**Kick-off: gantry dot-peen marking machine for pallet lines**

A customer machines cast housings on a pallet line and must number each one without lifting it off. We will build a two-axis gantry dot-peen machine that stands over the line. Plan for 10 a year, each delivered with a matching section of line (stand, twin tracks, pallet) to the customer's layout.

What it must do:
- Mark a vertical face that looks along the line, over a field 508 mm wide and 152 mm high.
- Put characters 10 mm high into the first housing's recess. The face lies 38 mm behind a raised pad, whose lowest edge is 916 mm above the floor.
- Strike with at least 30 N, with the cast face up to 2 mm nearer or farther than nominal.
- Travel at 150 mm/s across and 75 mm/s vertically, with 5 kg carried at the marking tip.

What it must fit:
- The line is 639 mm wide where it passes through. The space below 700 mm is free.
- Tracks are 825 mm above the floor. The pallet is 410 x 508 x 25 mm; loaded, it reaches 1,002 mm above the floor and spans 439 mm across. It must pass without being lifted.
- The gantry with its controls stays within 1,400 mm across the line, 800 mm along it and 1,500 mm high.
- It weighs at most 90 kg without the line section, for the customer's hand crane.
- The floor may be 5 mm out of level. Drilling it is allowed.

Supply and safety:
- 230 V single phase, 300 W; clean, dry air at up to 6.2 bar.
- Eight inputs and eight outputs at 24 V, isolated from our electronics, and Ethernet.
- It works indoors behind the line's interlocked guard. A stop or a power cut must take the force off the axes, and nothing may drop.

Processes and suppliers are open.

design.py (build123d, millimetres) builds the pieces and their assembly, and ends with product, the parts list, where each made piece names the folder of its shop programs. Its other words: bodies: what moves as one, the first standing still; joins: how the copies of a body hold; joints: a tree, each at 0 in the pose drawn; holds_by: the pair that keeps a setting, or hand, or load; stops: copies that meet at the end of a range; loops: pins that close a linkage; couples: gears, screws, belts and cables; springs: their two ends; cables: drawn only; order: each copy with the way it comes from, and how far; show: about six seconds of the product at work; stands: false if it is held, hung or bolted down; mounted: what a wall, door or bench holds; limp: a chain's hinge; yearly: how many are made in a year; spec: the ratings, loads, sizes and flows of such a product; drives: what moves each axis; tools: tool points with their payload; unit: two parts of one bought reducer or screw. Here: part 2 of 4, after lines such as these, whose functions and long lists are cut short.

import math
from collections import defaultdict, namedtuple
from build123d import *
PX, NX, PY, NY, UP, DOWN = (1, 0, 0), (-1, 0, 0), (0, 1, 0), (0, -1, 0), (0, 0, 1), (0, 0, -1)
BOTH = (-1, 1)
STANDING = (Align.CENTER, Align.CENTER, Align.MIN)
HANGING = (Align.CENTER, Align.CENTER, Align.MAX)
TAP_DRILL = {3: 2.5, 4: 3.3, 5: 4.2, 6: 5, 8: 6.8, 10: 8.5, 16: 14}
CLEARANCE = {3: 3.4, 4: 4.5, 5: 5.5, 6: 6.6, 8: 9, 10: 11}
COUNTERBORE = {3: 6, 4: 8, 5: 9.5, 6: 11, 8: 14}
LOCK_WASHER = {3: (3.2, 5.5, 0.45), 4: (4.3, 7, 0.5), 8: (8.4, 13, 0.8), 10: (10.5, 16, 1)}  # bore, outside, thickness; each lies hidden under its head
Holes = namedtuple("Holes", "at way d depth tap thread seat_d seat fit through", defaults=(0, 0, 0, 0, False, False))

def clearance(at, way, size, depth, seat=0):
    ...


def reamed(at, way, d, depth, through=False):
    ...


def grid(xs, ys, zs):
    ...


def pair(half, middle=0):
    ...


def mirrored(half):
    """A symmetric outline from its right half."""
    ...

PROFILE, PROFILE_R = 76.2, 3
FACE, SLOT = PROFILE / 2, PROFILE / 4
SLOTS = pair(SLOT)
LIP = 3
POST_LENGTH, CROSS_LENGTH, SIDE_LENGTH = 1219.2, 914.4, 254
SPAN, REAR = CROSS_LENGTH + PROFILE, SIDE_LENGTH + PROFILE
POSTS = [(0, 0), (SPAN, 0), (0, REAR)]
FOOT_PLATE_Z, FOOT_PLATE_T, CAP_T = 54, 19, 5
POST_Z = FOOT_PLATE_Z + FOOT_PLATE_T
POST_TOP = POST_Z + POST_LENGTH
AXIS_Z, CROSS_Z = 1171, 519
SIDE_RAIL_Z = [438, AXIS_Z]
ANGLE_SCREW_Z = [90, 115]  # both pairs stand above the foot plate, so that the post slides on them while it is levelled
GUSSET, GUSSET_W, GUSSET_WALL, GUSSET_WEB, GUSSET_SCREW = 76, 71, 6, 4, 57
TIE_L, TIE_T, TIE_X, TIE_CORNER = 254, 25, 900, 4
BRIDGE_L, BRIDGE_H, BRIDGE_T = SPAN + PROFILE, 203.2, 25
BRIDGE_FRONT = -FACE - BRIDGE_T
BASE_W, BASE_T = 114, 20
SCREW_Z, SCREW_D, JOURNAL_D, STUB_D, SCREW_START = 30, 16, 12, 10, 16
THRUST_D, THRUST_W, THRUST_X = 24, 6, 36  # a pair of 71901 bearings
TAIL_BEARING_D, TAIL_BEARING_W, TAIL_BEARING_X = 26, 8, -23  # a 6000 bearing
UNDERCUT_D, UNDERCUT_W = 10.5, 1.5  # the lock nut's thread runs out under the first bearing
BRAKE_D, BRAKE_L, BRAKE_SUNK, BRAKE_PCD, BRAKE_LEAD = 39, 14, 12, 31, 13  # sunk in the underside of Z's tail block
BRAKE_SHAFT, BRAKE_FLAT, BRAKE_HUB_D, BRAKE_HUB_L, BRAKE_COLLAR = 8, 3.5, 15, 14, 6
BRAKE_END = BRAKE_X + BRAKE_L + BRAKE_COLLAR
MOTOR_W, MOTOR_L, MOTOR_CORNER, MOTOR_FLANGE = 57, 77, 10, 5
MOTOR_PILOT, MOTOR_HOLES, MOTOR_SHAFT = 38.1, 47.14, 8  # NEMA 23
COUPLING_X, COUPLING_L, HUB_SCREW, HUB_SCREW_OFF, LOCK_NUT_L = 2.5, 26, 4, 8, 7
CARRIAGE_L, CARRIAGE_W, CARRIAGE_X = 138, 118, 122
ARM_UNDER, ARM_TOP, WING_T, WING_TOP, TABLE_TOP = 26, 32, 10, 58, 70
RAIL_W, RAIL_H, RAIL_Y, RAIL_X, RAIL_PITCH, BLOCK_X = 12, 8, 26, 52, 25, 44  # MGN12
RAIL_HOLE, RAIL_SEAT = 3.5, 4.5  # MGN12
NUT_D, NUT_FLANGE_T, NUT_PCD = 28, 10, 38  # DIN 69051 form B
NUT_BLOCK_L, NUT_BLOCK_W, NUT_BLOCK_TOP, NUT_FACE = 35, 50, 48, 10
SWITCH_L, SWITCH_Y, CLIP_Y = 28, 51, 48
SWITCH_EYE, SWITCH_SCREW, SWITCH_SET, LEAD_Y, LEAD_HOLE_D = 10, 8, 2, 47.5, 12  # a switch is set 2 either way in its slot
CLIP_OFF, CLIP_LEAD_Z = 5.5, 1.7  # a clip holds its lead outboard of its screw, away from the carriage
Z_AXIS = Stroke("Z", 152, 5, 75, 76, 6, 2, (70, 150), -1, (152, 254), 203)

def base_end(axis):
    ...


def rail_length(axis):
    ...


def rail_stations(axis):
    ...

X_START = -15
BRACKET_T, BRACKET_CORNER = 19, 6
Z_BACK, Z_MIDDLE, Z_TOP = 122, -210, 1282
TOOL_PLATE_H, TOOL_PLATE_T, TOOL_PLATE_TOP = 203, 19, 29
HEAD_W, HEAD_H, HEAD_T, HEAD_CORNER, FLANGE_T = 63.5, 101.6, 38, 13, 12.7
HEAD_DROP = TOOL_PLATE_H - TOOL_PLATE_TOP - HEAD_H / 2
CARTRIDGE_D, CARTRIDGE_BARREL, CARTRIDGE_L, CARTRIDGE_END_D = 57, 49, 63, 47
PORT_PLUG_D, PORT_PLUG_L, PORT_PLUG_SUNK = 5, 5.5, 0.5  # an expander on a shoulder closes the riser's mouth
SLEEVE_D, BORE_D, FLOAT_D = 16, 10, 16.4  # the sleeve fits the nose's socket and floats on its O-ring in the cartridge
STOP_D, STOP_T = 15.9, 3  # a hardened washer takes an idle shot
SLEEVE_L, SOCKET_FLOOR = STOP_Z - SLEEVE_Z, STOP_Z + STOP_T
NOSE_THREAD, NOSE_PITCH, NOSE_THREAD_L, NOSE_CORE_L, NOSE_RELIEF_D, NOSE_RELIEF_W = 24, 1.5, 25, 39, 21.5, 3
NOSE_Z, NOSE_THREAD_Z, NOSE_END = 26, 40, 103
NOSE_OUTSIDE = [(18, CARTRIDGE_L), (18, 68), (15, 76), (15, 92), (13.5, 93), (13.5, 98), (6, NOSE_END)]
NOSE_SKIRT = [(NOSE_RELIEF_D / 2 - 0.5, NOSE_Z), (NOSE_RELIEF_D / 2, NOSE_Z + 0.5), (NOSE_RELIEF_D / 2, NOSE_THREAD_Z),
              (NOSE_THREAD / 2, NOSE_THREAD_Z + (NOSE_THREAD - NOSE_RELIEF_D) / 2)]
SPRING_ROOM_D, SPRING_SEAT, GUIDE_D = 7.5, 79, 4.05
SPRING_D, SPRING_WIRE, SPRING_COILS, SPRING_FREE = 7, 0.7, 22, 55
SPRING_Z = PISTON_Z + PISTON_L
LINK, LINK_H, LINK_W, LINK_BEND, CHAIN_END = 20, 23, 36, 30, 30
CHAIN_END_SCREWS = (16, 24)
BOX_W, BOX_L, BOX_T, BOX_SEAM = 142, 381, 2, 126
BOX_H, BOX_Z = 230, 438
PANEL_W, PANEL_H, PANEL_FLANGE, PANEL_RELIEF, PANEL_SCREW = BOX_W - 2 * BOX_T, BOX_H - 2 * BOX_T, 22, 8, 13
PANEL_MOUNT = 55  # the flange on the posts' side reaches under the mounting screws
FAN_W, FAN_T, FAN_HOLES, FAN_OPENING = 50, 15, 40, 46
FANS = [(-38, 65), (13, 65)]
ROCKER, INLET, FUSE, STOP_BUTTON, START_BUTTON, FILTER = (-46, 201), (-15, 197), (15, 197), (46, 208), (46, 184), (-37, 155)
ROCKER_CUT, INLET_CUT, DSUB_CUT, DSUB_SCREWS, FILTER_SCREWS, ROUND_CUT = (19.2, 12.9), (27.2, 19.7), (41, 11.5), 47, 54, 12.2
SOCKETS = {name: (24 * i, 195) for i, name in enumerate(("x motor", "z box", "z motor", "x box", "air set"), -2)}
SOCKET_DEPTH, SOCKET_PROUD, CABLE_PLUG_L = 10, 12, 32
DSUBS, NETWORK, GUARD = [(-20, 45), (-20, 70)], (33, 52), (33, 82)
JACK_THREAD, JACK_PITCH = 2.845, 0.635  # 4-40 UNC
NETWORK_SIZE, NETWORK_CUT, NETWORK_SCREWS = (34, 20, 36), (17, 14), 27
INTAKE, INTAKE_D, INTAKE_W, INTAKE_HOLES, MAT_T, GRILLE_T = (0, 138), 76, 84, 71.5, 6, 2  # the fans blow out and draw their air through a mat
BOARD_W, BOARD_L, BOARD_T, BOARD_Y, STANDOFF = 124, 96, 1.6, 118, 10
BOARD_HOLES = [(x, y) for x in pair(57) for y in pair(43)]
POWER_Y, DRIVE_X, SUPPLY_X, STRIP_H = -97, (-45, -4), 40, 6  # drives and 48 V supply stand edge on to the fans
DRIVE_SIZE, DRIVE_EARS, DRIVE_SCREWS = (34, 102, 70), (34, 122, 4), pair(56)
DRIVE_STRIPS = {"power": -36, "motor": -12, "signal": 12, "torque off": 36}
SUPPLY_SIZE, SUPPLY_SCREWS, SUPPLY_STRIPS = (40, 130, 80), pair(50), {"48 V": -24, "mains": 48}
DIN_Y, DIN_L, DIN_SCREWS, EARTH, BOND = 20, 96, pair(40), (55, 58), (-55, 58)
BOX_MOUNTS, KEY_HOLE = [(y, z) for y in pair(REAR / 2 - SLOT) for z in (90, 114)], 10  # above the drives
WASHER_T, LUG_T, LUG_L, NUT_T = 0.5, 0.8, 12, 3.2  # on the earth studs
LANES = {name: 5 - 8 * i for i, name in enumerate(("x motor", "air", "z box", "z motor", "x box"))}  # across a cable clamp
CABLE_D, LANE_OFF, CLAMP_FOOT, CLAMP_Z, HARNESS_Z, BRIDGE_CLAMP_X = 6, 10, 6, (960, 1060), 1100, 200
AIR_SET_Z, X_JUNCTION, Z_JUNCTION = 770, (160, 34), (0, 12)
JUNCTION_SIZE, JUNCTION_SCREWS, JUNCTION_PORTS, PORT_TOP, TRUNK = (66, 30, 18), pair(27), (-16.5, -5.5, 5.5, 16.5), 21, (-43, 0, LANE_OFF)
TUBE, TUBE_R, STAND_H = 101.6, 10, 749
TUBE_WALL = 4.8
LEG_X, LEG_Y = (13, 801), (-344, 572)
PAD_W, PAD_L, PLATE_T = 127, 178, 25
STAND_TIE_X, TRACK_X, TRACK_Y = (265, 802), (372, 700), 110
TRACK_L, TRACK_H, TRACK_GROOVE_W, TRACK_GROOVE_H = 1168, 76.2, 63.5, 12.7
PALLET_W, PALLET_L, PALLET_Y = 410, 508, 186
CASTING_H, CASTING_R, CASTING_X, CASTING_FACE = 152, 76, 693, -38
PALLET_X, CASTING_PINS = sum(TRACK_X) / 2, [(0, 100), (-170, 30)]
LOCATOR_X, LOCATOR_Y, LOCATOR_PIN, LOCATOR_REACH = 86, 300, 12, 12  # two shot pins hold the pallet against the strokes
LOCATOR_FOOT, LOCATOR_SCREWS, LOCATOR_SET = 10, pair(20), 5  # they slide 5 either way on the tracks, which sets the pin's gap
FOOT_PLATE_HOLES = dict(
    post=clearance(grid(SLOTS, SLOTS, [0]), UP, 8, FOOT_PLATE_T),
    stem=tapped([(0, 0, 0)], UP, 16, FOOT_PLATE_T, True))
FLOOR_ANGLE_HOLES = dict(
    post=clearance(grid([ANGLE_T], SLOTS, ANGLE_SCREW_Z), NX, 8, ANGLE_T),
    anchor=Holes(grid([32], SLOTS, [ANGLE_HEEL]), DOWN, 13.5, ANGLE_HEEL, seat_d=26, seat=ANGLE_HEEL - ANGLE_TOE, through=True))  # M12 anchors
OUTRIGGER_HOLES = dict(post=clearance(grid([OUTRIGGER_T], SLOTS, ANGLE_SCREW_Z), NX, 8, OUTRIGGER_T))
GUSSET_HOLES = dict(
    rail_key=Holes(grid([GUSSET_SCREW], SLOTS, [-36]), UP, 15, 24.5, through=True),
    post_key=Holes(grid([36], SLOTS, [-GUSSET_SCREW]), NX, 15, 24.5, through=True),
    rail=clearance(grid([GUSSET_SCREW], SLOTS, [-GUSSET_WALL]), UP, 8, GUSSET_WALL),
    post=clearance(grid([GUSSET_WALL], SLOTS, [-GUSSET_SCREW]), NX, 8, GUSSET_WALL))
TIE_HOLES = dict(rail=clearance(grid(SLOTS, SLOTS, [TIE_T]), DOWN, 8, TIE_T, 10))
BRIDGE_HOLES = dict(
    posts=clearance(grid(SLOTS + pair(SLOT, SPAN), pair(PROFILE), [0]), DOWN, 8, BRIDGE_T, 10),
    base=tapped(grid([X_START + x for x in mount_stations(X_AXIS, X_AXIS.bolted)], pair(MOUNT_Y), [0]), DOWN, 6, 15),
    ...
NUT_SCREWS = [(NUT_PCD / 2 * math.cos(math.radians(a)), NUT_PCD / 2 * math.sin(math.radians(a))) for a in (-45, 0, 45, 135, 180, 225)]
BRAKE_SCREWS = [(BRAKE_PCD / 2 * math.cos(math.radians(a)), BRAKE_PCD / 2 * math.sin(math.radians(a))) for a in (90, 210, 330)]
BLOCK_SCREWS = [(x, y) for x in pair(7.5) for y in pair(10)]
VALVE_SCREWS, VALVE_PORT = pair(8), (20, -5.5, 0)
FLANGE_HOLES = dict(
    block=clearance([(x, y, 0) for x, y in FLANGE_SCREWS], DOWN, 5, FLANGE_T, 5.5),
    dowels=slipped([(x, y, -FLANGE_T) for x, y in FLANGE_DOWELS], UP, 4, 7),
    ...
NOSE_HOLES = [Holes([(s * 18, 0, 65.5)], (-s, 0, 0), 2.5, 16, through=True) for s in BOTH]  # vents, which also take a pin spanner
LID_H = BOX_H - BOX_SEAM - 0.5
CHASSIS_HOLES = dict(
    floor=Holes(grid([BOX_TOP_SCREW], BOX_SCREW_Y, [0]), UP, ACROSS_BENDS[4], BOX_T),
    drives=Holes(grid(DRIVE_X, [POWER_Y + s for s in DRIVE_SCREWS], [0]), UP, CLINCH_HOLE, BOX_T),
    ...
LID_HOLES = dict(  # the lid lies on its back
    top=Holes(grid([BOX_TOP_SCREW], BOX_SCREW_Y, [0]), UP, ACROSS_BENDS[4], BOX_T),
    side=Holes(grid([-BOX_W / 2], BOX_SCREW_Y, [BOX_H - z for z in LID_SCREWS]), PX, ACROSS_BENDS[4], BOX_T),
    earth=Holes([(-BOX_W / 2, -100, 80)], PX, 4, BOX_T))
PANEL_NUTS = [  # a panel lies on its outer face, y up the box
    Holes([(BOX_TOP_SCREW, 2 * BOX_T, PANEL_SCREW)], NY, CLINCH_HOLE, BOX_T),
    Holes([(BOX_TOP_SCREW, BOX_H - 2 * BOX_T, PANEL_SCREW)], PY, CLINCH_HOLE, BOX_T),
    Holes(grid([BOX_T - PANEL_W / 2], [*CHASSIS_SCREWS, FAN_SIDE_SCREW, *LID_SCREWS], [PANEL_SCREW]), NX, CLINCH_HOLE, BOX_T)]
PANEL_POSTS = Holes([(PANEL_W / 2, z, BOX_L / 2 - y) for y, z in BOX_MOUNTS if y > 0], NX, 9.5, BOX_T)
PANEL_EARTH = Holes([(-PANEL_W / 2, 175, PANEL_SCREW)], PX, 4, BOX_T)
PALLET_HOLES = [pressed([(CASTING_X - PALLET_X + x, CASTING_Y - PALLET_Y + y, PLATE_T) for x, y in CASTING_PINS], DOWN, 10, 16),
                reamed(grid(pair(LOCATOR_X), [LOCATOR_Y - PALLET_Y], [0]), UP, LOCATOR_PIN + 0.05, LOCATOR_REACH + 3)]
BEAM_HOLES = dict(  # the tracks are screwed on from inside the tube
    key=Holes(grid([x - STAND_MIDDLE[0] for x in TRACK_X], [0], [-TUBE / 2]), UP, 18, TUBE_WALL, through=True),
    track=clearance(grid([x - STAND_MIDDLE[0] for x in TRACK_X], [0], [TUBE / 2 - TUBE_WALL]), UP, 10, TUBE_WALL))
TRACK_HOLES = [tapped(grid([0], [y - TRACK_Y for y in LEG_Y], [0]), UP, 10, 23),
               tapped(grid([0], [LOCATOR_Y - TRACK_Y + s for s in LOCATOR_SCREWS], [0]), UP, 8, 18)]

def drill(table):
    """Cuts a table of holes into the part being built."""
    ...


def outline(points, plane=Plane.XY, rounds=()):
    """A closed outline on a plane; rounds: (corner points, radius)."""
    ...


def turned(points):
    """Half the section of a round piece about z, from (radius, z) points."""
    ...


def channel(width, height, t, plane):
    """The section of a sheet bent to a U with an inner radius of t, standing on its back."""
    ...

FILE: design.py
def make_stop_washer():
    with BuildPart() as washer:
        Cylinder(STOP_D / 2, STOP_T, align=STANDING)
        chamfer(washer.edges().filter_by(GeomType.CIRCLE), 0.5)
        Hole(SPRING_ROOM_D / 2)
    return washer.part


def make_nose():
    thread, relief, neck = NOSE_THREAD / 2, NOSE_RELIEF_D / 2, CARTRIDGE_L - NOSE_RELIEF_W
    with BuildPart() as nose:
        revolve(turned([(SPRING_ROOM_D / 2, NOSE_Z), *NOSE_SKIRT, (thread, neck), (relief, neck), (relief, CARTRIDGE_L),
                        *NOSE_OUTSIDE, (GUIDE_D / 2, NOSE_END), (GUIDE_D / 2, SPRING_SEAT), (SPRING_ROOM_D / 2, SPRING_SEAT)]))
        drill([reamed([(0, 0, NOSE_Z)], UP, SLEEVE_D, SOCKET_FLOOR - NOSE_Z)])  # the sleeve's socket, in line with the stylus's guide
        drill(NOSE_HOLES)
    return nose.part


def make_return_spring():
    return make_ring(SPRING_D - 2 * SPRING_WIRE, SPRING_D, SPRING_SEAT - SPRING_Z)


# ---------------------------------------------------------------- controller pieces
def make_controller_chassis():
    with BuildPart() as chassis:
        extrude(channel(BOX_W, BOX_SEAM, BOX_T, Plane.XZ), BOX_L / 2, both=True)
        drill(CHASSIS_HOLES)
    return chassis.part


def make_controller_lid():
    with BuildPart() as lid:
        extrude(channel(BOX_W, LID_H, BOX_T, Plane.XZ), BOX_L / 2, both=True)
        drill(LID_HOLES)
    return lid.part


def panel_web():
    """The flat of an end panel between its four bends; its corners are relieved."""
    with BuildSketch() as web:
        with Locations((0, BOX_H / 2)):
            Rectangle(PANEL_W - 4 * BOX_T, PANEL_H - 4 * BOX_T)
    return web.sketch


def front_openings():
    with BuildSketch() as cuts:
        with Locations(*FANS):
            Circle(FAN_OPENING / 2)
            with GridLocations(FAN_HOLES, FAN_HOLES, 2, 2):
                Circle(CLEARANCE[4] / 2)
        with Locations(ROCKER):
            Rectangle(*ROCKER_CUT)
        with Locations(INLET):  # IEC 60320 C14
            Rectangle(*INLET_CUT)
        with Locations(FUSE, STOP_BUTTON, START_BUTTON):
            Circle(ROUND_CUT / 2)
        with Locations(FILTER), GridLocations(0, FILTER_SCREWS, 1, 2):
            Circle(CLEARANCE[4] / 2)
    return cuts.sketch


def rear_openings():
    with BuildSketch() as cuts:
        with Locations(*SOCKETS.values(), GUARD):
            Circle(ROUND_CUT / 2)
        with Locations(NETWORK):  # RJ45
            Rectangle(*NETWORK_CUT)
            with GridLocations(NETWORK_SCREWS, 0, 2, 1):
                Circle(CLEARANCE[3] / 2)
        with Locations(*DSUBS):  # D-sub, shell size B
            RectangleRounded(*DSUB_CUT, 2)
            with GridLocations(DSUB_SCREWS, 0, 2, 1):
                Circle(CLEARANCE[3] / 2)
        with Locations(INTAKE):
            Circle(INTAKE_D / 2)
            with GridLocations(INTAKE_HOLES, INTAKE_HOLES, 2, 2):
                Circle(CLEARANCE[4] / 2)
    return cuts.sketch


def panel(openings, hand):
    t = BOX_T
    with BuildPart() as sheet:
        extrude(channel(PANEL_W, PANEL_MOUNT, t, Plane.XZ.offset(-BOX_H / 2)), PANEL_H / 2 - PANEL_RELIEF, both=True)
        with Locations((-PANEL_W / 2, BOX_H / 2, PANEL_FLANGE)):
            Box(PANEL_W, PANEL_H, PANEL_MOUNT, align=STANDING, mode=Mode.SUBTRACT)
        extrude(channel(PANEL_H, PANEL_FLANGE, t, Plane((0, BOX_H / 2, 0), PY, PX)), PANEL_W / 2 - PANEL_RELIEF, both=True)
        extrude(panel_web(), t, dir=UP)
        extrude(openings, t, dir=UP, mode=Mode.SUBTRACT)
        drill(PANEL_NUTS + [PANEL_POSTS, PANEL_EARTH])
        if hand < 0:
            mirror(about=Plane.XY, mode=Mode.REPLACE)
    return sheet.part


def make_front_panel():
    return panel(front_openings(), -1)


def make_rear_panel():
    return panel(rear_openings(), 1)


def make_motion_board():
    with BuildPart() as board:
        Box(BOARD_W, BOARD_L, BOARD_T, align=STANDING)
        with Locations(*BOARD_HOLES):
            Hole(1.6)
    return board.part


# ---------------------------------------------------------------- the customer's line
LEG_L = STAND_H - PLATE_T - TUBE / 2
BEAM_L, STAND_TIE_L = LEG_X[1] - LEG_X[0], LEG_Y[1] - LEG_Y[0]


def tube_section(plane):
    with BuildSketch(plane) as section:
        RectangleRounded(TUBE, TUBE, TUBE_R)
        RectangleRounded(TUBE - 2 * TUBE_WALL, TUBE - 2 * TUBE_WALL, TUBE_R - TUBE_WALL, mode=Mode.SUBTRACT)
    return section.sketch


def make_stand_leg():
    with BuildPart() as leg:
        extrude(tube_section(Plane.XY), LEG_L + TUBE)
        split(bisect_by=Plane((0, 0, LEG_L), z_dir=(1, 0, 1)), keep=Keep.BOTTOM)
    return leg.part


def make_stand_beam():
    with BuildPart() as beam:
        extrude(tube_section(Plane.YZ), BEAM_L / 2 + TUBE, both=True)
        for s in BOTH:
            split(bisect_by=Plane((s * BEAM_L / 2, 0, 0), z_dir=(s, 0, -1)), keep=Keep.BOTTOM)
        drill(BEAM_HOLES)
    return beam.part


def make_stand_foot():
    with BuildPart() as foot:
        Box(PAD_W, PAD_L, PLATE_T, align=STANDING)
    return foot.part


def make_stand_tie():
    with BuildPart() as tie:
        Box(TUBE, STAND_TIE_L, PLATE_T, align=STANDING)
    return tie.part


def make_track():
    with BuildPart() as track:
        Box(TUBE, TRACK_L, TRACK_H, align=STANDING)
        with Locations((0, 0, TRACK_H)):
            Box(TRACK_GROOVE_W, TRACK_L, TRACK_GROOVE_H, align=HANGING, mode=Mode.SUBTRACT)
        drill(TRACK_HOLES)
    return track.part


def make_pallet():
    with BuildPart() as pallet:
        Box(PALLET_W, PALLET_L, PLATE_T, align=STANDING)
        drill(PALLET_HOLES)
    return pallet.part


def make_casting():
    """The customer's workpiece, about the axis of its round corner; it is marked under the raised pad."""
    r, neck, back = CASTING_R, (-229, -30), 100
    with BuildPart() as casting:
        with BuildSketch():
            with Locations((0, back / 2)):
                SlotCenterToCenter(back, 2 * r, rotation=90)
            add(outline([neck, (-198, CASTING_FACE), (0, CASTING_FACE), (0, back + r), (-150, back + r), (neck[0], 90)]))
        extrude(amount=CASTING_H)
        extrude(outline([neck, (-150, -r), (0, -r), (0, 0)], Plane.XY.offset(CASTING_H)), 77, dir=DOWN)
        extrude(outline([(-84, 0), (-84, -r), (0, -r), (0, 0)], Plane.XY.offset(CASTING_H)), 86, dir=DOWN)
        snout = [(-363, 0), (-363, 57), (-339, 57), (-335, 54), (-310, 54), (-310, 52), (-268, 52), (-268, 57), (-215, 57), (-215, 0)]
        revolve(outline(snout, Plane((0, 23, CASTING_H / 2))), Axis((0, 23, CASTING_H / 2), PX))
        drill([reamed([(x, y, 0) for x, y in CASTING_PINS], UP, 10.05, 16)])
    return casting.part


# ---------------------------------------------------------------- bought parts
CAP_HEAD = {3: (5.5, 2.5), 4: (7, 3), 5: (8.5, 4), 6: (10, 5), 8: (13, 6), 10: (16, 8)}
BUTTON_HEAD = {3: (5.7, 2), 4: (7.6, 2.5), 8: (14, 5)}


def hexagon(across, z):
    with BuildSketch(Plane.XY.offset(z)) as sketch:
        RegularPolygon(across / 2, 6, major_radius=False)
    return sketch.sketch


def make_cap_screw(d, length):
    with BuildPart() as screw:
        Cylinder(CAP_HEAD[d][0] / 2, d, align=STANDING)
        Cylinder(d / 2, length, align=HANGING)
        chamfer([screw.edges().sort_by(Axis.Z)[i] for i in (0, -1)], 0.1 * d)
        extrude(hexagon(CAP_HEAD[d][1], d), -0.55 * d, mode=Mode.SUBTRACT)
    return screw.part


def make_button_screw(d, length):
    r, high = BUTTON_HEAD[d][0] / 2, 0.55 * d
    with BuildPart() as screw:
        with BuildSketch(Plane.XZ):
            with BuildLine():
                edge = Polyline((0.45 * r, high), (0, high), (0, -length), (0.4 * d, -length), (d / 2, 0.1 * d - length), (d / 2, 0), (r, 0), (r, 0.15 * high))
                RadiusArc(edge @ 0, edge @ 1, 1.1 * r)
            make_face()
        revolve()
        extrude(hexagon(BUTTON_HEAD[d][1], high), -0.35 * d, mode=Mode.SUBTRACT)
    return screw.part


def make_countersunk_screw():
    with BuildPart() as screw:
        revolve(turned([(0, 0), (3.35, 0), (1.5, -1.85), (1.5, -10), (0, -10)]))
        extrude(hexagon(2, 0), -1.3, mode=Mode.SUBTRACT)
    return screw.part


def make_set_screw(d, length):
    with BuildPart() as screw:
        Cylinder(d / 2, length, align=HANGING)
        extrude(hexagon(d / 2, 0), -0.4 * d, mode=Mode.SUBTRACT)
    return screw.part


def make_stud():
    return make_round([(0, 0), (2, 0), (2, 11.5), (1.5, 12), (0, 12)])


def make_insert_nut():
    with BuildPart() as nut:
        extrude(hexagon(7, 0), 3.2)
        Cylinder(3.2, 5, align=STANDING)
        Hole(2)
    return nut.part


def make_ring_terminal():
    with BuildPart() as lug:
        Cylinder(4, LUG_T, align=STANDING)
        Box(LUG_L, 4, LUG_T, align=(Align.MIN, Align.CENTER, Align.MIN))
        with Locations((LUG_L - 2.5, 0, 1.9)):
            Cylinder(1.7, 5, rotation=(0, 90, 0))
        Hole(2.15)
    return lug.part


def make_nut(d, across, high):
    with BuildPart() as nut:
        extrude(hexagon(across, 0), high)
        Hole(d / 2)
    return nut.part


def make_dowel(d, length):
    with BuildPart() as dowel:
        Cylinder(d / 2, length, align=STANDING)
        chamfer(dowel.edges().filter_by(GeomType.CIRCLE), 0.1 * d)
    return dowel.part


def make_expander():
    """A cup with a ball, which is driven in and spreads it."""
    with BuildPart() as plug:
        Cylinder(PORT_PLUG_D / 2, PORT_PLUG_L, align=STANDING)
        chamfer(plug.edges().sort_by(Axis.Z)[0], 0.3)
        drill([Holes([(0, 0, PORT_PLUG_L)], DOWN, PORT_PLUG_D - 1.5, 0.5)])
    return plug.part


def make_ring(bore, outside, width):
    with BuildPart() as ring:
        Cylinder(outside / 2, width, align=STANDING)
        Hole(bore / 2)
    return ring.part


def make_round(points):
    with BuildPart() as piece:
        revolve(turned(points))
    return piece.part


def make_o_ring(bore, cord):
    with BuildPart() as ring:
        Torus((bore + cord) / 2, cord / 2)
    return ring.part


def make_t_nut():
    with BuildPart() as nut:
        extrude(outline(mirrored([(8.5, 0), (8.5, -3.5), (5.2, -7)]), Plane.YZ), 10, both=True)
        Hole(4)
        with Locations((7, 0, -7)):  # a spring ball on the slot's floor keeps it in its place
            Sphere(2)
    return nut.part


def make_end_fastener():
    with BuildPart() as clip:
        Box(60, 18, 2, align=STANDING)
        with GridLocations(2 * SLOT, 0, 2, 1):
            Hole(4.2)
    return clip.part

def make_post_cap():
    with BuildPart() as cap:
        with BuildSketch():
            RectangleRounded(PROFILE, PROFILE, PROFILE_R)
        extrude(amount=CAP_T)
        with BuildSketch(Plane.XY.offset(CAP_T)), GridLocations(2 * SLOT, 2 * SLOT, 2, 2):
            Circle(7.5)
            Circle(3.5, mode=Mode.SUBTRACT)
            for turn in (0, 90):
                Rectangle(16, 2, rotation=turn, mode=Mode.SUBTRACT)
        extrude(amount=-1.5, mode=Mode.SUBTRACT)
        with GridLocations(2 * SLOT, 2 * SLOT, 2, 2):
            Cylinder(TAP_DRILL[8] / 2 + 0.02, 12, align=HANGING)
    return cap.part


def make_levelling_foot():
    with BuildPart() as foot:
        revolve(turned([(0, 0), (36, 0), (36, 4), (37.5, 4), (37.5, 11), (14, 26), (8, 26), (8, 100), (0, 100)]))
        extrude(hexagon(22, 26), 9)
    return foot.part


def rail_section(play=0):
    side, top = RAIL_W / 2 + play, RAIL_H + play
    return outline(mirrored([(side, 0), (side, 4.6), (side - 1, 5.6), (side, 6.6), (side, top)]), Plane.YZ)


def make_guide_rail(axis):
    with BuildPart() as rail:
        extrude(Pos(RAIL_X, 0) * rail_section(), rail_length(axis), dir=PX)
        drill([clearance(grid(rail_stations(axis), [0], [RAIL_H]), DOWN, 3, RAIL_H, RAIL_SEAT)._replace(d=RAIL_HOLE)])
    return rail.part


def make_guide_block():
    with BuildPart() as block:
        with Locations((0, 0, 3)):
            Box(21.7, 27, 10, align=STANDING)
            Box(34.7, 26, 9.5, align=STANDING)
        extrude(rail_section(0.03), 20, both=True, mode=Mode.SUBTRACT)
        drill([Holes([(x, y, 13) for x, y in BLOCK_SCREWS], DOWN, 3, 4.5)])
    return block.part


def make_ball_screw(axis):
    shoulder, tail = THRUST_X + 2 * THRUST_W, base_end(axis) + TAIL_BEARING_X
    groove, stub, journal, undercut = tail + TAIL_BEARING_W, STUB_D / 2, JOURNAL_D / 2, UNDERCUT_D / 2
    with BuildPart() as screw:
        revolve(turned([(0, SCREW_START), (stub - 0.5, SCREW_START), (stub, SCREW_START + 0.5), (stub, COUPLING_X + COUPLING_L), (journal, COUPLING_X + COUPLING_L),
                        (journal, THRUST_X), (undercut, THRUST_X), (undercut, THRUST_X + UNDERCUT_W), (journal, THRUST_X + UNDERCUT_W),
                        (journal, shoulder), (SCREW_D / 2, shoulder), (SCREW_D / 2, tail), (stub, tail), (stub, groove), (4.8, groove), (4.8, groove + 1.1),
                        (stub, groove + 1.1), (stub, groove + 3), (stub - 0.5, groove + 3.5), (0, groove + 3.5)]))
        if axis is Z_AXIS:  # a stub with a flat turns the brake's hub
            with Locations((0, 0, base_end(axis) + BRAKE_END)):
                Cylinder(BRAKE_SHAFT / 2 - 0.01, BRAKE_END - TAIL_BEARING_X, align=HANGING)
                chamfer(screw.edges().sort_by(Axis.Z)[-1], 0.4)
                with Locations((BRAKE_SHAFT / 2, 0)):
                    Box(BRAKE_SHAFT - 2 * BRAKE_FLAT, BRAKE_SHAFT, BRAKE_HUB_L + 1, align=HANGING, mode=Mode.SUBTRACT)
    return screw.part


def make_brake():
    with BuildPart() as brake:
        Cylinder(BRAKE_D / 2, BRAKE_L, align=STANDING)
        chamfer(brake.edges().filter_by(GeomType.CIRCLE), 0.5)
        Hole(BRAKE_HUB_D / 2 + 0.1)
        drill([clearance([(x, y, BRAKE_L) for x, y in BRAKE_SCREWS], DOWN, 3, BRAKE_L)])
    return brake.part


def make_brake_hub():
    with BuildPart() as hub:
        Cylinder(BRAKE_HUB_D / 2, BRAKE_HUB_L, align=HANGING)
        Hole(BRAKE_SHAFT / 2)
        drill([Holes([(BRAKE_HUB_D / 2, 0, -BRAKE_COLLAR / 2)], NX, 3, BRAKE_HUB_D / 2)])
    return hub.part


def make_ball_nut():
    with BuildPart() as nut:
        with BuildSketch():
            Circle(24)
            Rectangle(48, 40, mode=Mode.INTERSECT)
            with Locations(*NUT_SCREWS):
                Circle(CLEARANCE[5] / 2, mode=Mode.SUBTRACT)
        extrude(amount=NUT_FLANGE_T)
        Cylinder(NUT_D / 2 - 0.02, NUT_BLOCK_L, align=HANGING)
        Hole(SCREW_D / 2 + 0.05)
    return nut.part


def make_circlip():
    with BuildPart() as clip:
        Cylinder(6.6, 1, arc_size=320, align=None)
        Hole(4.8)
    return clip.part


def make_lock_nut():
    with BuildPart() as nut:
        revolve(turned([(6, 0), (9.5, 0), (9.5, LOCK_NUT_L - 1), (8, LOCK_NUT_L - 1), (8, LOCK_NUT_L), (6, LOCK_NUT_L)]))
        with PolarLocations(9.5, 4):
            Box(3, 3, 8, mode=Mode.SUBTRACT)
    return nut.part


def make_coupling():
    with BuildPart() as coupling:
        revolve(turned([(MOTOR_SHAFT / 2, 0), (12.5, 0), (12.5, 10), (10, 10), (10, 16), (12.5, 16), (12.5, COUPLING_L),
                        (STUB_D / 2, COUPLING_L), (STUB_D / 2, COUPLING_L / 2), (MOTOR_SHAFT / 2, COUPLING_L / 2)]))
        with Locations((HUB_SCREW_OFF, 0, HUB_SCREW), (HUB_SCREW_OFF, 0, COUPLING_L - HUB_SCREW)):  # the slit and clamp screw of each hub
            Box(10, 1, 8, mode=Mode.SUBTRACT)
            Cylinder(1.5, 12, rotation=(90, 0, 0))
    return coupling.part


def make_motor():
    with BuildPart() as motor:
        Box(MOTOR_W, MOTOR_W, MOTOR_L, align=HANGING)
        chamfer(motor.edges().filter_by(Axis.Z), MOTOR_CORNER)
        with GridLocations(MOTOR_HOLES, MOTOR_HOLES, 2, 2):  # flutes for the flange screws
            Hole(3.8)
        with BuildSketch():
            RectangleRounded(MOTOR_W, MOTOR_W, 4.5)
            with GridLocations(MOTOR_HOLES, MOTOR_HOLES, 2, 2):
                Circle(2.4, mode=Mode.SUBTRACT)
        extrude(amount=-MOTOR_FLANGE)
        Cylinder(MOTOR_PILOT / 2 - 0.02, 1.6, align=STANDING)
        with Locations((-MOTOR_W / 2, 0, 9 - MOTOR_L)):  # keyed socket
            Box(6, 24, 9)
            with Locations((-2, 0)):
                Box(2, 20, 6.5, mode=Mode.SUBTRACT)
        Hole(MOTOR_SHAFT / 2 + 0.03, 66)
    return motor.part


def make_motor_shaft():
    with BuildPart() as shaft:
        revolve(turned([(0, -65), (MOTOR_SHAFT / 2, -65), (MOTOR_SHAFT / 2, 14.5), (MOTOR_SHAFT / 2 - 0.5, 15), (0, 15)]))
        with Locations((-MOTOR_SHAFT / 2, 0, 3)):
            Box(1, MOTOR_SHAFT, 12, align=STANDING, mode=Mode.SUBTRACT)
    return shaft.part


def make_case(size, holes=(), corner=1, ears=None):
    """The plain case of a bought unit, standing on z = 0; ears: the size of its mounting plate."""
    with BuildPart() as case:
        Box(*size, align=STANDING)
        fillet(case.edges().filter_by(Axis.Z), corner)
        if ears:
            Box(*ears, align=STANDING)
        drill(holes)
    return case.part


def make_limit_switch():
    with BuildPart() as switch:
        add(make_case((SWITCH_L, 10, 5), [Holes([(-SWITCH_EYE, 0, 5)], DOWN, 5, 0.1)]))
        for width, depth in ((CLEARANCE[3], 5), (COUNTERBORE[3], 2)):
            with BuildSketch(Plane.XY.offset(5)), Locations((SWITCH_SCREW, 0)):
                SlotCenterToCenter(2 * SWITCH_SET, width)
            extrude(amount=-depth, mode=Mode.SUBTRACT)
    return switch.part


def make_junction_box():
    with BuildPart() as junction:
        add(make_case(JUNCTION_SIZE, [clearance(grid(JUNCTION_SCREWS, [0], [JUNCTION_SIZE[2]]), DOWN, 4, JUNCTION_SIZE[2], 10)], 4))
        with Locations(*grid(JUNCTION_PORTS, [0], [PORT_TOP])):  # M8 sockets
            Cylinder(4.8, PORT_TOP - JUNCTION_SIZE[2], align=HANGING)
            Cylinder(3.5, 2, align=HANGING, mode=Mode.SUBTRACT)
        with Locations(Plane(TRUNK, z_dir=NX)):  # M12 socket
            Cylinder(6, -TRUNK[0] - JUNCTION_SIZE[0] / 2, align=HANGING)
            Cylinder(4.5, 2, align=HANGING, mode=Mode.SUBTRACT)
    return junction.part


def make_wired_case(size, strips, holes, ears=None):
    """A case with plug-in terminal strips along its top."""
    with BuildPart() as unit:
        add(make_case(size, holes, ears=ears))
        with Locations(*grid([0], strips.values(), [size[2]])):
            Box(10, 20, STRIP_H, align=STANDING)
    return unit.part


def make_stepper_drive():
    return make_wired_case(DRIVE_SIZE, DRIVE_STRIPS, [clearance(grid([0], DRIVE_SCREWS, [0]), UP, 4, DRIVE_EARS[2])], DRIVE_EARS)


def make_drive_supply():
    return make_wired_case(SUPPLY_SIZE, SUPPLY_STRIPS, [Holes(grid([0], SUPPLY_SCREWS, [0]), UP, 4, 8)])


def make_network_module():
    with BuildPart() as module:
        Box(*NETWORK_SIZE, align=STANDING)
        Box(11.9, 9, 15, align=STANDING, mode=Mode.SUBTRACT)  # RJ45
        drill([Holes(grid(pair(NETWORK_SCREWS / 2), [0], [0]), UP, 3, 8)])
    return module.part


def make_lead_clip():
    with BuildPart() as clip:
        Box(8, 7, 3, align=STANDING)
        with Locations((0, CLIP_OFF, 0)):
            Box(8, 5, 4.6, align=STANDING)
            Box(8, 3, 3.2, align=STANDING, mode=Mode.SUBTRACT)
        Hole(CLEARANCE[3] / 2)
    return clip.part


def make_cable_clamp():
    """A comb: each cable snaps in from the side, with its plugs on, and is gripped."""
    with BuildPart() as clamp:
        with BuildSketch(Plane.XZ):
            add(outline([(29, 0), (29, CLAMP_FOOT), (11, CLAMP_FOOT), (11, 15), (-33, 15), (-33, 0)]))
            with Locations(*[(x, LANE_OFF) for x in LANES.values()]):
                Circle(CABLE_D / 2 - 0.1, mode=Mode.SUBTRACT)
                Rectangle(CABLE_D - 1, 6, align=(Align.CENTER, Align.MIN), mode=Mode.SUBTRACT)
        extrude(amount=8, both=True)
        drill([clearance([(SLOT, 0, CLAMP_FOOT)], DOWN, 8, CLAMP_FOOT)])
    return clamp.part


def make_tube_clamp():
    with BuildPart() as clamp:
        extrude(outline([(-5, 0), (30, 0), (30, 10), (15, 16), (6, 16), (6, 4), (-5, 4)], Plane.XZ), 5, both=True)
        drill([Holes([(25, -5, 5)], PY, 6.1, 10), Holes([(11, -5, 12)], PY, 3.6, 10), clearance([(0, 0, 4)], DOWN, 3, 4)])
    return clamp.part


def cheek(eye, toward):
    """A link's side plate, round about the pin at eye and hollow toward the next one."""
    with BuildSketch() as plate:
        with Locations((eye, 0)):
            Circle(LINK_H / 2)
        with Locations((eye + toward * 8, 0)):
            Rectangle(16, LINK_H)
        with Locations((eye + toward * LINK, 0)):
            Circle(LINK_H / 2 + 0.3, mode=Mode.SUBTRACT)
    return plate.sketch


def outer_cheeks():
    for s in BOTH:
        extrude(Pos(Z=s * (LINK_W / 2 - 1)) * cheek(0, 1), 1, both=True)
    Hole(2.7)


def inner_cheeks(x):
    for s in BOTH:
        extrude(Pos(Z=s * (LINK_W / 2 - 3.3)) * cheek(x, -1), 1, both=True)
        with Locations((x, 0, s * (LINK_W / 2 - 2))):
            Cylinder(2.5, 4)


def end_cheeks(way):
    with Locations((way * (CHAIN_END + 12) / 2, 0, -0.25)):
        Box(CHAIN_END - 12, LINK_H, LINK_W + 0.5)
        Box(CHAIN_END - 12, LINK_H - 4, LINK_W - 7.5, mode=Mode.SUBTRACT)
    drill([clearance(grid([way * s for s in CHAIN_END_SCREWS], [0], [LINK_W / 2]), DOWN, 3, LINK_W + 1, LINK_W - 2.5)])


def make_chain_link():
    with BuildPart() as link:
        outer_cheeks()
        inner_cheeks(LINK)
        with Locations(*[(LINK / 2, y) for y in pair(LINK_H / 2 - 0.8)]):
            Box(7, 1.6, LINK_W)
    return link.part


def make_chain_anchor():
    with BuildPart() as end:
        inner_cheeks(0)
        end_cheeks(-1)
        with Locations((-CHAIN_END / 2, -LINK_H / 2, 0)):  # the cables come in from behind
            Box(CHAIN_END, 5, LINK_W - 9, mode=Mode.SUBTRACT)
        with Locations((1 - CHAIN_END, 0, 0)):
            Box(2, LINK_H, LINK_W)
    return end.part


def make_chain_end():
    with BuildPart() as end:
        outer_cheeks()
        end_cheeks(1)
    return end.part


def make_valve():
    """Stands on its ported face; y runs up the coil."""
    with BuildPart() as valve:
        with Locations((12, 0)):
            Box(33, 24, 15, align=STANDING)
        with Locations((4, 26, 7.5)):
            Cylinder(7.4, 28, rotation=(90, 0, 0))
        with Locations((4, 47, 7.5)):
            Box(14, 14, 14)
        drill([clearance(grid([0], VALVE_SCREWS, [15]), DOWN, 3, 15), Holes([(0, 0, 0)], UP, 3, 6), Holes([VALVE_PORT], UP, 9.7, 7)])
        drill([Holes([(VALVE_PORT[0], 0, 15)], DOWN, 5, 4, seat_d=11, seat=1)])  # exhaust
    return valve.part


def make_air_fitting():
    with BuildPart() as fitting:  # G1/8 to 6 mm tube
        revolve(turned([(0, -5.5), (4.85, -5.5), (4.85, 0), (5.5, 0), (5.5, 14), (0, 14)]))
        extrude(hexagon(12, 0), 7)
        Hole(2)
        drill([Holes([(0, 0, 14)], DOWN, 6, 10)])
    return fitting.part


def make_air_set():
    """Stands on its wall bracket; x points up."""
    with BuildPart() as unit:
        with Locations((32, 0)):
            Box(60, 60, 2, align=STANDING)
        Box(36, 76, 46, align=STANDING)
        with Locations((-58, 0, 26)):
            Cylinder(17, 80, rotation=(0, 90, 0))
        with Locations((30, 0, 26)):
            Cylinder(13, 24, rotation=(0, 90, 0))
        Cylinder(16, 58, align=STANDING)
        drill([clearance(grid([50], SLOTS, [2]), DOWN, 8, 2)])
    return unit.part


def make_fan():
    with BuildPart() as fan:
        with BuildSketch():
            RectangleRounded(FAN_W, FAN_W, 4)
            Circle(FAN_OPENING / 2, mode=Mode.SUBTRACT)
            Circle(11)
            with GridLocations(FAN_HOLES, FAN_HOLES, 2, 2):
                Circle(2.15, mode=Mode.SUBTRACT)
        extrude(amount=FAN_T)
        with Locations((0, 0, FAN_T / 2)), PolarLocations(17, 7):
            Box(14, 1, 11, rotation=(40, 0, 0))
    return fan.part


def make_fan_guard():
    with BuildPart() as guard:
        with BuildSketch():
            for r in (23, 17, 11, 5):
                Circle(r + 0.8)
                Circle(r - 0.8, mode=Mode.SUBTRACT)
            with PolarLocations(16, 4, 45):
                Rectangle(22, 2)
            with GridLocations(FAN_HOLES, FAN_HOLES, 2, 2):
                Circle(4.2)
                Circle(CLEARANCE[4] / 2, mode=Mode.SUBTRACT)
        extrude(amount=2)
    return guard.part


def make_intake_grille():
    with BuildPart() as grille:
        with BuildSketch():
            RectangleRounded(INTAKE_W, INTAKE_W, 5)
        extrude(amount=MAT_T + GRILLE_T)
        Cylinder(INTAKE_D / 2 + 2.2, MAT_T, align=STANDING, mode=Mode.SUBTRACT)
        with BuildSketch():
            with GridLocations(0, 8, 1, 9):
                Rectangle(INTAKE_D, 6)
            Circle(INTAKE_D / 2, mode=Mode.INTERSECT)
            with GridLocations(INTAKE_HOLES, INTAKE_HOLES, 2, 2):
                Circle(CLEARANCE[4] / 2)
        extrude(amount=MAT_T + GRILLE_T, mode=Mode.SUBTRACT)
    return grille.part


def make_panel_socket():
    return make_round([(0, 4), (6, 4), (6, SOCKET_PROUD), (7.5, SOCKET_PROUD), (7.5, 0), (6, 0), (6, -SOCKET_DEPTH), (0, -SOCKET_DEPTH)])


def make_cable_plug():
    return make_round([(0, -7), (6, -7), (6, 0), (7.3, 0), (7.3, 9), (5.5, 10), (5.5, CABLE_PLUG_L - 10), (4, CABLE_PLUG_L), (0, CABLE_PLUG_L)])


def make_jack_post():
    with BuildPart() as post:
        extrude(hexagon(4.75, 0), 4)
        Cylinder(JACK_THREAD / 2, 7.9, align=HANGING)
        drill([Holes([(0, 0, 4)], DOWN, JACK_THREAD, 3.5)])
    return post.part


def make_key_hole_plug():
    r = KEY_HOLE / 2
    return make_round([(0, 1.5), (r + 2, 1), (r + 2, 0), (r - 0.05, 0), (r - 0.05, -BOX_T), (r + 0.5, -BOX_T), (r - 0.5, -BOX_T - 2), (r - 1.5, -BOX_T - 2), (r - 1.5, 0), (0, 0)])


def make_pallet_locator(relieved):
    reach = (TRACK_X[1] - TRACK_X[0]) / 2 - LOCATOR_X
    with BuildPart() as locator:
        with Locations((-15, 0)):
            Box(reach + 37, 70, LOCATOR_FOOT, align=(Align.MIN, Align.CENTER, Align.MAX))
        with Locations((reach, 0)):
            Box(44, 44, TRACK_H - 10, align=STANDING)
            Cylinder(LOCATOR_PIN / 2, TRACK_H + LOCATOR_REACH, align=STANDING)
        chamfer(locator.edges().sort_by(Axis.Z)[-1], 3)
        if relieved:  # the second pin bears along the line only
            with Locations(*grid(pair(LOCATOR_PIN / 2, reach), [0], [TRACK_H - 2])):
                Box(3, LOCATOR_PIN, LOCATOR_REACH + 2, align=STANDING, mode=Mode.SUBTRACT)
        with BuildSketch(), Locations(*[(0, s) for s in LOCATOR_SCREWS]):
            SlotCenterToCenter(2 * LOCATOR_SET, CLEARANCE[8], rotation=90)
        extrude(amount=-LOCATOR_FOOT, mode=Mode.SUBTRACT)
    return locator.part


def make_snap_in(cut, bezel, depth, rocker):
    with BuildPart() as unit:
        Box(*bezel, 2, align=STANDING)
        Box(cut[0] - 0.2, cut[1] - 0.2, depth, align=HANGING)
        extrude(outline(mirrored([(cut[0] / 2 + 0.4, -BOX_T), (cut[0] / 2 - 0.2, -7)]), Plane.XZ), 2, both=True)
        with Locations((0, 0, -depth)):
            Box(7.8, 4.8, 6, align=HANGING)
        if rocker:
            extrude(outline([(-8, 2), (8, 2), (8, 5), (-8, 3)], Plane.XZ), 5, both=True)
        else:
            Box(24, 16, 26, mode=Mode.SUBTRACT)
            with Locations((-7, -2, -13), (7, -2, -13), (0, 2, -13)):
                Box(2, 4, 12, align=STANDING)
    return unit.part


def make_dsub():
    with BuildPart() as socket:
        Box(53, 12.5, 6, align=STANDING)
        Box(38.4, 7.9, 6, align=HANGING)
        with GridLocations(DSUB_SCREWS, 0, 2, 1):
            Hole(JACK_THREAD / 2)
    return socket.part


def make_din_rail():
    with BuildPart() as rail:  # EN 60715, 35 x 7.5
        extrude(outline(mirrored([(13.5, 0), (13.5, 6.5), (17.5, 6.5), (17.5, 7.5), (12.5, 7.5), (12.5, 1)]), Plane.XZ), DIN_L / 2, both=True)
        drill([clearance(grid([0], DIN_SCREWS, [1]), DOWN, 4, 1)])
    return rail.part


def make_din_unit(size):
    with BuildPart() as unit:
        Box(*size, align=STANDING)
        chamfer(unit.edges().filter_by(Axis.Y).group_by(Axis.Z)[-1], 6)
        for s in BOTH:  # catches under the rail's lips
            extrude(outline([(s * 17.5, 0), (s * 17.5, -1), (s * 17, -1), (s * 17.7, -3), (s * 19, -3), (s * 19, 0)], Plane.XZ), size[1] / 2 - 1, both=True)
    return unit.part


# ---------------------------------------------------------------- where each copy stands, and the order in which it goes on
PLACES, BODIES, JOINS = defaultdict(list), defaultdict(list, frame=[]), []


def at(origin, z=UP, x=None):
    return Location(Plane(origin=origin, x_dir=x, z_dir=z))


def point(frame, *local):
    return [round(v, 3) for v in (frame * Pos(*local)).position]


def heading_of(frame, way):
    return [round(v, 6) for v in (frame * Pos(*way)).position - frame.position]


def copies(piece, places, body="frame"):
    first = len(PLACES[piece])
    PLACES[piece] += places if isinstance(places, list) else [places]
    names = [f"{piece}-{i + 1}" for i in range(first, len(PLACES[piece]))]
    BODIES[body] += names
    return names


def seats(frame, holes, lift=0):
    return [frame * at(Vector(p) + Vector(holes.way) * (holes.seat - lift), -Vector(holes.way)) for p in holes.at]


def in_holes(piece, frame, holes, body="frame", lift=0):
    """A screw or dowel in each hole, on its seat or so far above its mouth."""
    return copies(piece, seats(frame, holes, lift), body)


def put(names, way=None, travel=60):
    """A step of assembly; without a way, the copies come along their own z."""
    piece, _, number = names[0].rpartition("-")
    return {"put": names, "from": list(way or heading_of(PLACES[piece][int(number) - 1], UP)), "travel": travel}


def aside(name, steps, way, travel):
    return [{"group": name, "steps": steps}, {"put": ["@" + name], "from": list(way), "travel": travel}]


def locked(kind, size, length, places, body="frame", travel=60):
    """Screws that clamp only thin metal stretch too little to stay tight: each goes in on a ribbed spring washer."""
    return [put(copies(f"Lock washer M{size}", places, body), travel=travel),
            put(copies(f"{kind} screw M{size}x{length}", [place * Pos(0, 0, LOCK_WASHER[size][2]) for place in places], body), travel=travel)]


def joined(names, other, how):
    JOINS.extend([name, other[0], how] for name in names)
    return names


def dowelled(part, frame, holes, body, way, travel=60, dowel="Dowel 4x12", depth=6):
    """A piece gets its dowels on the press's anvil, before it goes on."""
    return aside(part[0] + " with dowels", [put(part), put(joined(in_holes(dowel, frame, holes, body, -depth), part, "press"))], way, travel)


def t_nuts(points, outward, along=UP):
    return copies("T-nut", [at(Vector(p) - Vector(outward) * LIP, outward, along) for p in points])


BRIDGE = at((0, BRIDGE_FRONT, AXIS_Z), NY, PX)
X_FRAME = BRIDGE * Pos(X_START, 0)
Z_FRAME = at((Z_BACK, Z_MIDDLE, Z_TOP), PX, DOWN)
ADAPTER = X_FRAME * Pos(CARRIAGE_X, 0, TABLE_TOP)
BRACKET = Z_FRAME * Pos(Z_TOP - AXIS_Z, 0)
TOOL_PLATE = Z_FRAME * Pos(CARRIAGE_X, 0, TABLE_TOP)
HEAD = at(point(TOOL_PLATE, HEAD_DROP, BASE_W / 2 + FLANGE_T, TOOL_PLATE_T + HEAD_W / 2), PY, NX)
VALVE = HEAD * at(FLANGE_HOLES["inlet"].at[0], NX, UP)
BOX = Pos(-FACE - BOX_W / 2, REAR / 2, BOX_Z)
FRONT, BACK = (BOX * at((0, y, 0), NY, PX) for y in pair(BOX_L / 2))
AIR_SET = at((0, REAR + FACE, AIR_SET_Z - 50), PY, UP)  # its bowl drains clear of the controller
X_BOX = BRIDGE * at((*X_JUNCTION, -BRIDGE_T), DOWN, PY)
Z_BOX = BRACKET * at((*Z_JUNCTION, -BRACKET_T), DOWN, PX)
POST_CLAMPS = [at((0, REAR + FACE, z), PY, NX) for z in CLAMP_Z] + [
    at((s * FACE, y, HARNESS_Z), (s, 0, 0), DOWN) for s, y in ((-1, REAR - SLOT), (-1, SLOT), (1, SLOT))]
PALLET_Z = STAND_H + TRACK_H
LID = BOX * at((0, 0, BOX_H), DOWN, PX)
MOTORS = {"X": X_FRAME * at((0, 0, SCREW_Z), PX, UP), "Z": Z_FRAME * at((0, 0, SCREW_Z), PX, PY)}
EARTHS = {"chassis": BOX * at((*EARTH, 0), UP, NY), "bond": BOX * at((*BOND, 0), UP, PX), "lid": LID * at(LID_HOLES["earth"].at[0], PX, UP),
          "front": FRONT * at((*PANEL_EARTH.at[0][:2], -PANEL_SCREW), PX, DOWN), "rear": BACK * at(PANEL_EARTH.at[0], PX, UP)}


def lug_place(stud, level=0):
    return EARTHS[stud] * Pos(0, 0, BOX_T + WASHER_T + level * (LUG_T + NUT_T)) * Rot(Z=-90 * level)


def fit_post(piece, x, y):
    plate = Pos(x, y, FOOT_PLATE_Z)
    return aside(piece, [
        put(copies(piece, Pos(x, y, POST_Z))), put(copies("Foot plate", plate), DOWN),
        put(in_holes("Button screw M8x40", plate, FOOT_PLATE_HOLES["post"])),
        *aside(piece + " foot", [put(copies("Levelling foot", Pos(x, y))), put(copies("Foot nut", Pos(x, y, FOOT_PLATE_Z - 8)))], DOWN, 60)], UP, 1400)


def fit_rail(piece, start, way, length):
    """The rail gets its end fasteners, then slides down the slots of both posts."""
    place = at(start, way, UP)
    rail = copies(piece, place)
    steps = [put(rail)]
    for end in (place * at((0, 0, -LIP), DOWN, PX), place * Pos(0, 0, length + LIP)):
        steps += [put(copies("End fastener", [end * Pos(0, s) for s in SLOTS])),
                  *locked("Button", 8, 25, [end * Pos(p) for p in grid(SLOTS, SLOTS, [2])])]
    return aside(rail[0] + " with fasteners", steps, UP, 950)


def fit_angle(place, piece="Floor angle", holes=FLOOR_ANGLE_HOLES):
    """All four screws go into the post's slots; they are tightened once the foot has set the height."""
    return [*[put(t_nuts([point(place, 0, s, z) for s in SLOTS], heading_of(place, PX)), UP, 1220) for z in ANGLE_SCREW_Z],
            put(copies(piece, place), heading_of(place, PX)), put(in_holes("Button screw M8x20", place, holes["post"]))]


def fit_clamp(place):
    return [put(copies("Cable clamp", place)), put(copies("Button screw M8x16", place * Pos(SLOT, 0, CLAMP_FOOT)))]


def build_frame():
    under = CROSS_Z - FACE
    steps = [s for piece, (x, y) in zip(("Main post", "Far post", "Rear post"), POSTS) for s in fit_post(piece, x, y)]
    for x, way in ((FACE, PX), (SPAN - FACE, NX)):
        steps.append(put(t_nuts(grid([x], SLOTS, [under - GUSSET_SCREW]), way), UP, 900))
    cross = fit_rail("Cross rail", (FACE, 0, CROSS_Z), PX, CROSS_LENGTH)
    cross[0]["steps"][1:1] = [
        put(t_nuts(grid([FACE + GUSSET_SCREW], SLOTS, [under]), DOWN, PX), NX, 70),
        put(t_nuts(grid([SPAN - FACE - GUSSET_SCREW], SLOTS, [under]), DOWN, PX), PX, 70),
        *[put(t_nuts(grid([TIE_X + s], SLOTS, [CROSS_Z + FACE]), UP, PX), PX, 100) for s in SLOTS]]
    steps += cross
    for z in SIDE_RAIL_Z:
        steps += fit_rail("Side rail", (0, FACE, z), PY, SIDE_LENGTH)
    for side in (Pos(0, 0), Pos(SPAN, 0) * Rot(Z=180)):
        gusset = side * Pos(FACE, 0, under)
        steps += [put(copies("Gusset", gusset), NY, 100), *[put(in_holes("Button screw M8x16", gusset, GUSSET_HOLES[k])) for k in ("rail", "post")]]
    for x, y in POSTS:  # the rear post's angle holds it down against the pin's recoil
        steps += fit_angle(Pos(x, y) * Rot(Z=0 if x else 180) * Pos(FACE, 0))
    for x in (0, SPAN):
        steps += fit_angle(Pos(x, 0) * Rot(Z=-90) * Pos(FACE, 0), "Outrigger", OUTRIGGER_HOLES)
    tie = Pos(TIE_X, 0, CROSS_Z + FACE)
    steps += [put(copies("Tie plate", tie)), put(in_holes("Cap screw M8x25", tie, TIE_HOLES["rail"]))]
    for z in pair(PROFILE, AXIS_Z):
        steps.append(put(t_nuts(grid(SLOTS + pair(SLOT, SPAN), [-FACE], [z]), NY), UP, 230))
    for y, z in sorted(BOX_MOUNTS):
        steps.append(put(t_nuts([point(BOX, BOX_W / 2, y, z)], NX), UP, 850))
    steps.append(put(t_nuts([point(AIR_SET, 50, s, 0) for s in SLOTS], PY), UP, 550))
    for clamp in POST_CLAMPS:
        steps += [put(t_nuts([point(clamp, SLOT, 0, 0)], heading_of(clamp, UP)), UP, 360), *fit_clamp(clamp)]
    bridge = copies("Bridge plate", BRIDGE)
    steps += [*aside("bridge plate with dowels", [put(bridge), put(joined(in_holes("Dowel 5x16", BRIDGE, BRIDGE_HOLES["hangers"], lift=-8), bridge, "press"))], NY, 60),
              put(in_holes("Cap screw M8x25", BRIDGE, BRIDGE_HOLES["posts"])), *fit_clamp(at((BRIDGE_CLAMP_X, -FACE, HARNESS_Z), PY, DOWN)),
              put(joined(in_holes("Cable grommet", BRIDGE, BRIDGE_HOLES["cables"], lift=-BRIDGE_T), bridge, "snap"), PY)]
    for post, (x, y) in zip(("Main post-1", "Far post-1", "Rear post-1"), POSTS):
        steps.append(put(joined(copies("Post cap", Pos(x, y, POST_TOP)), [post], "press")))
    return steps
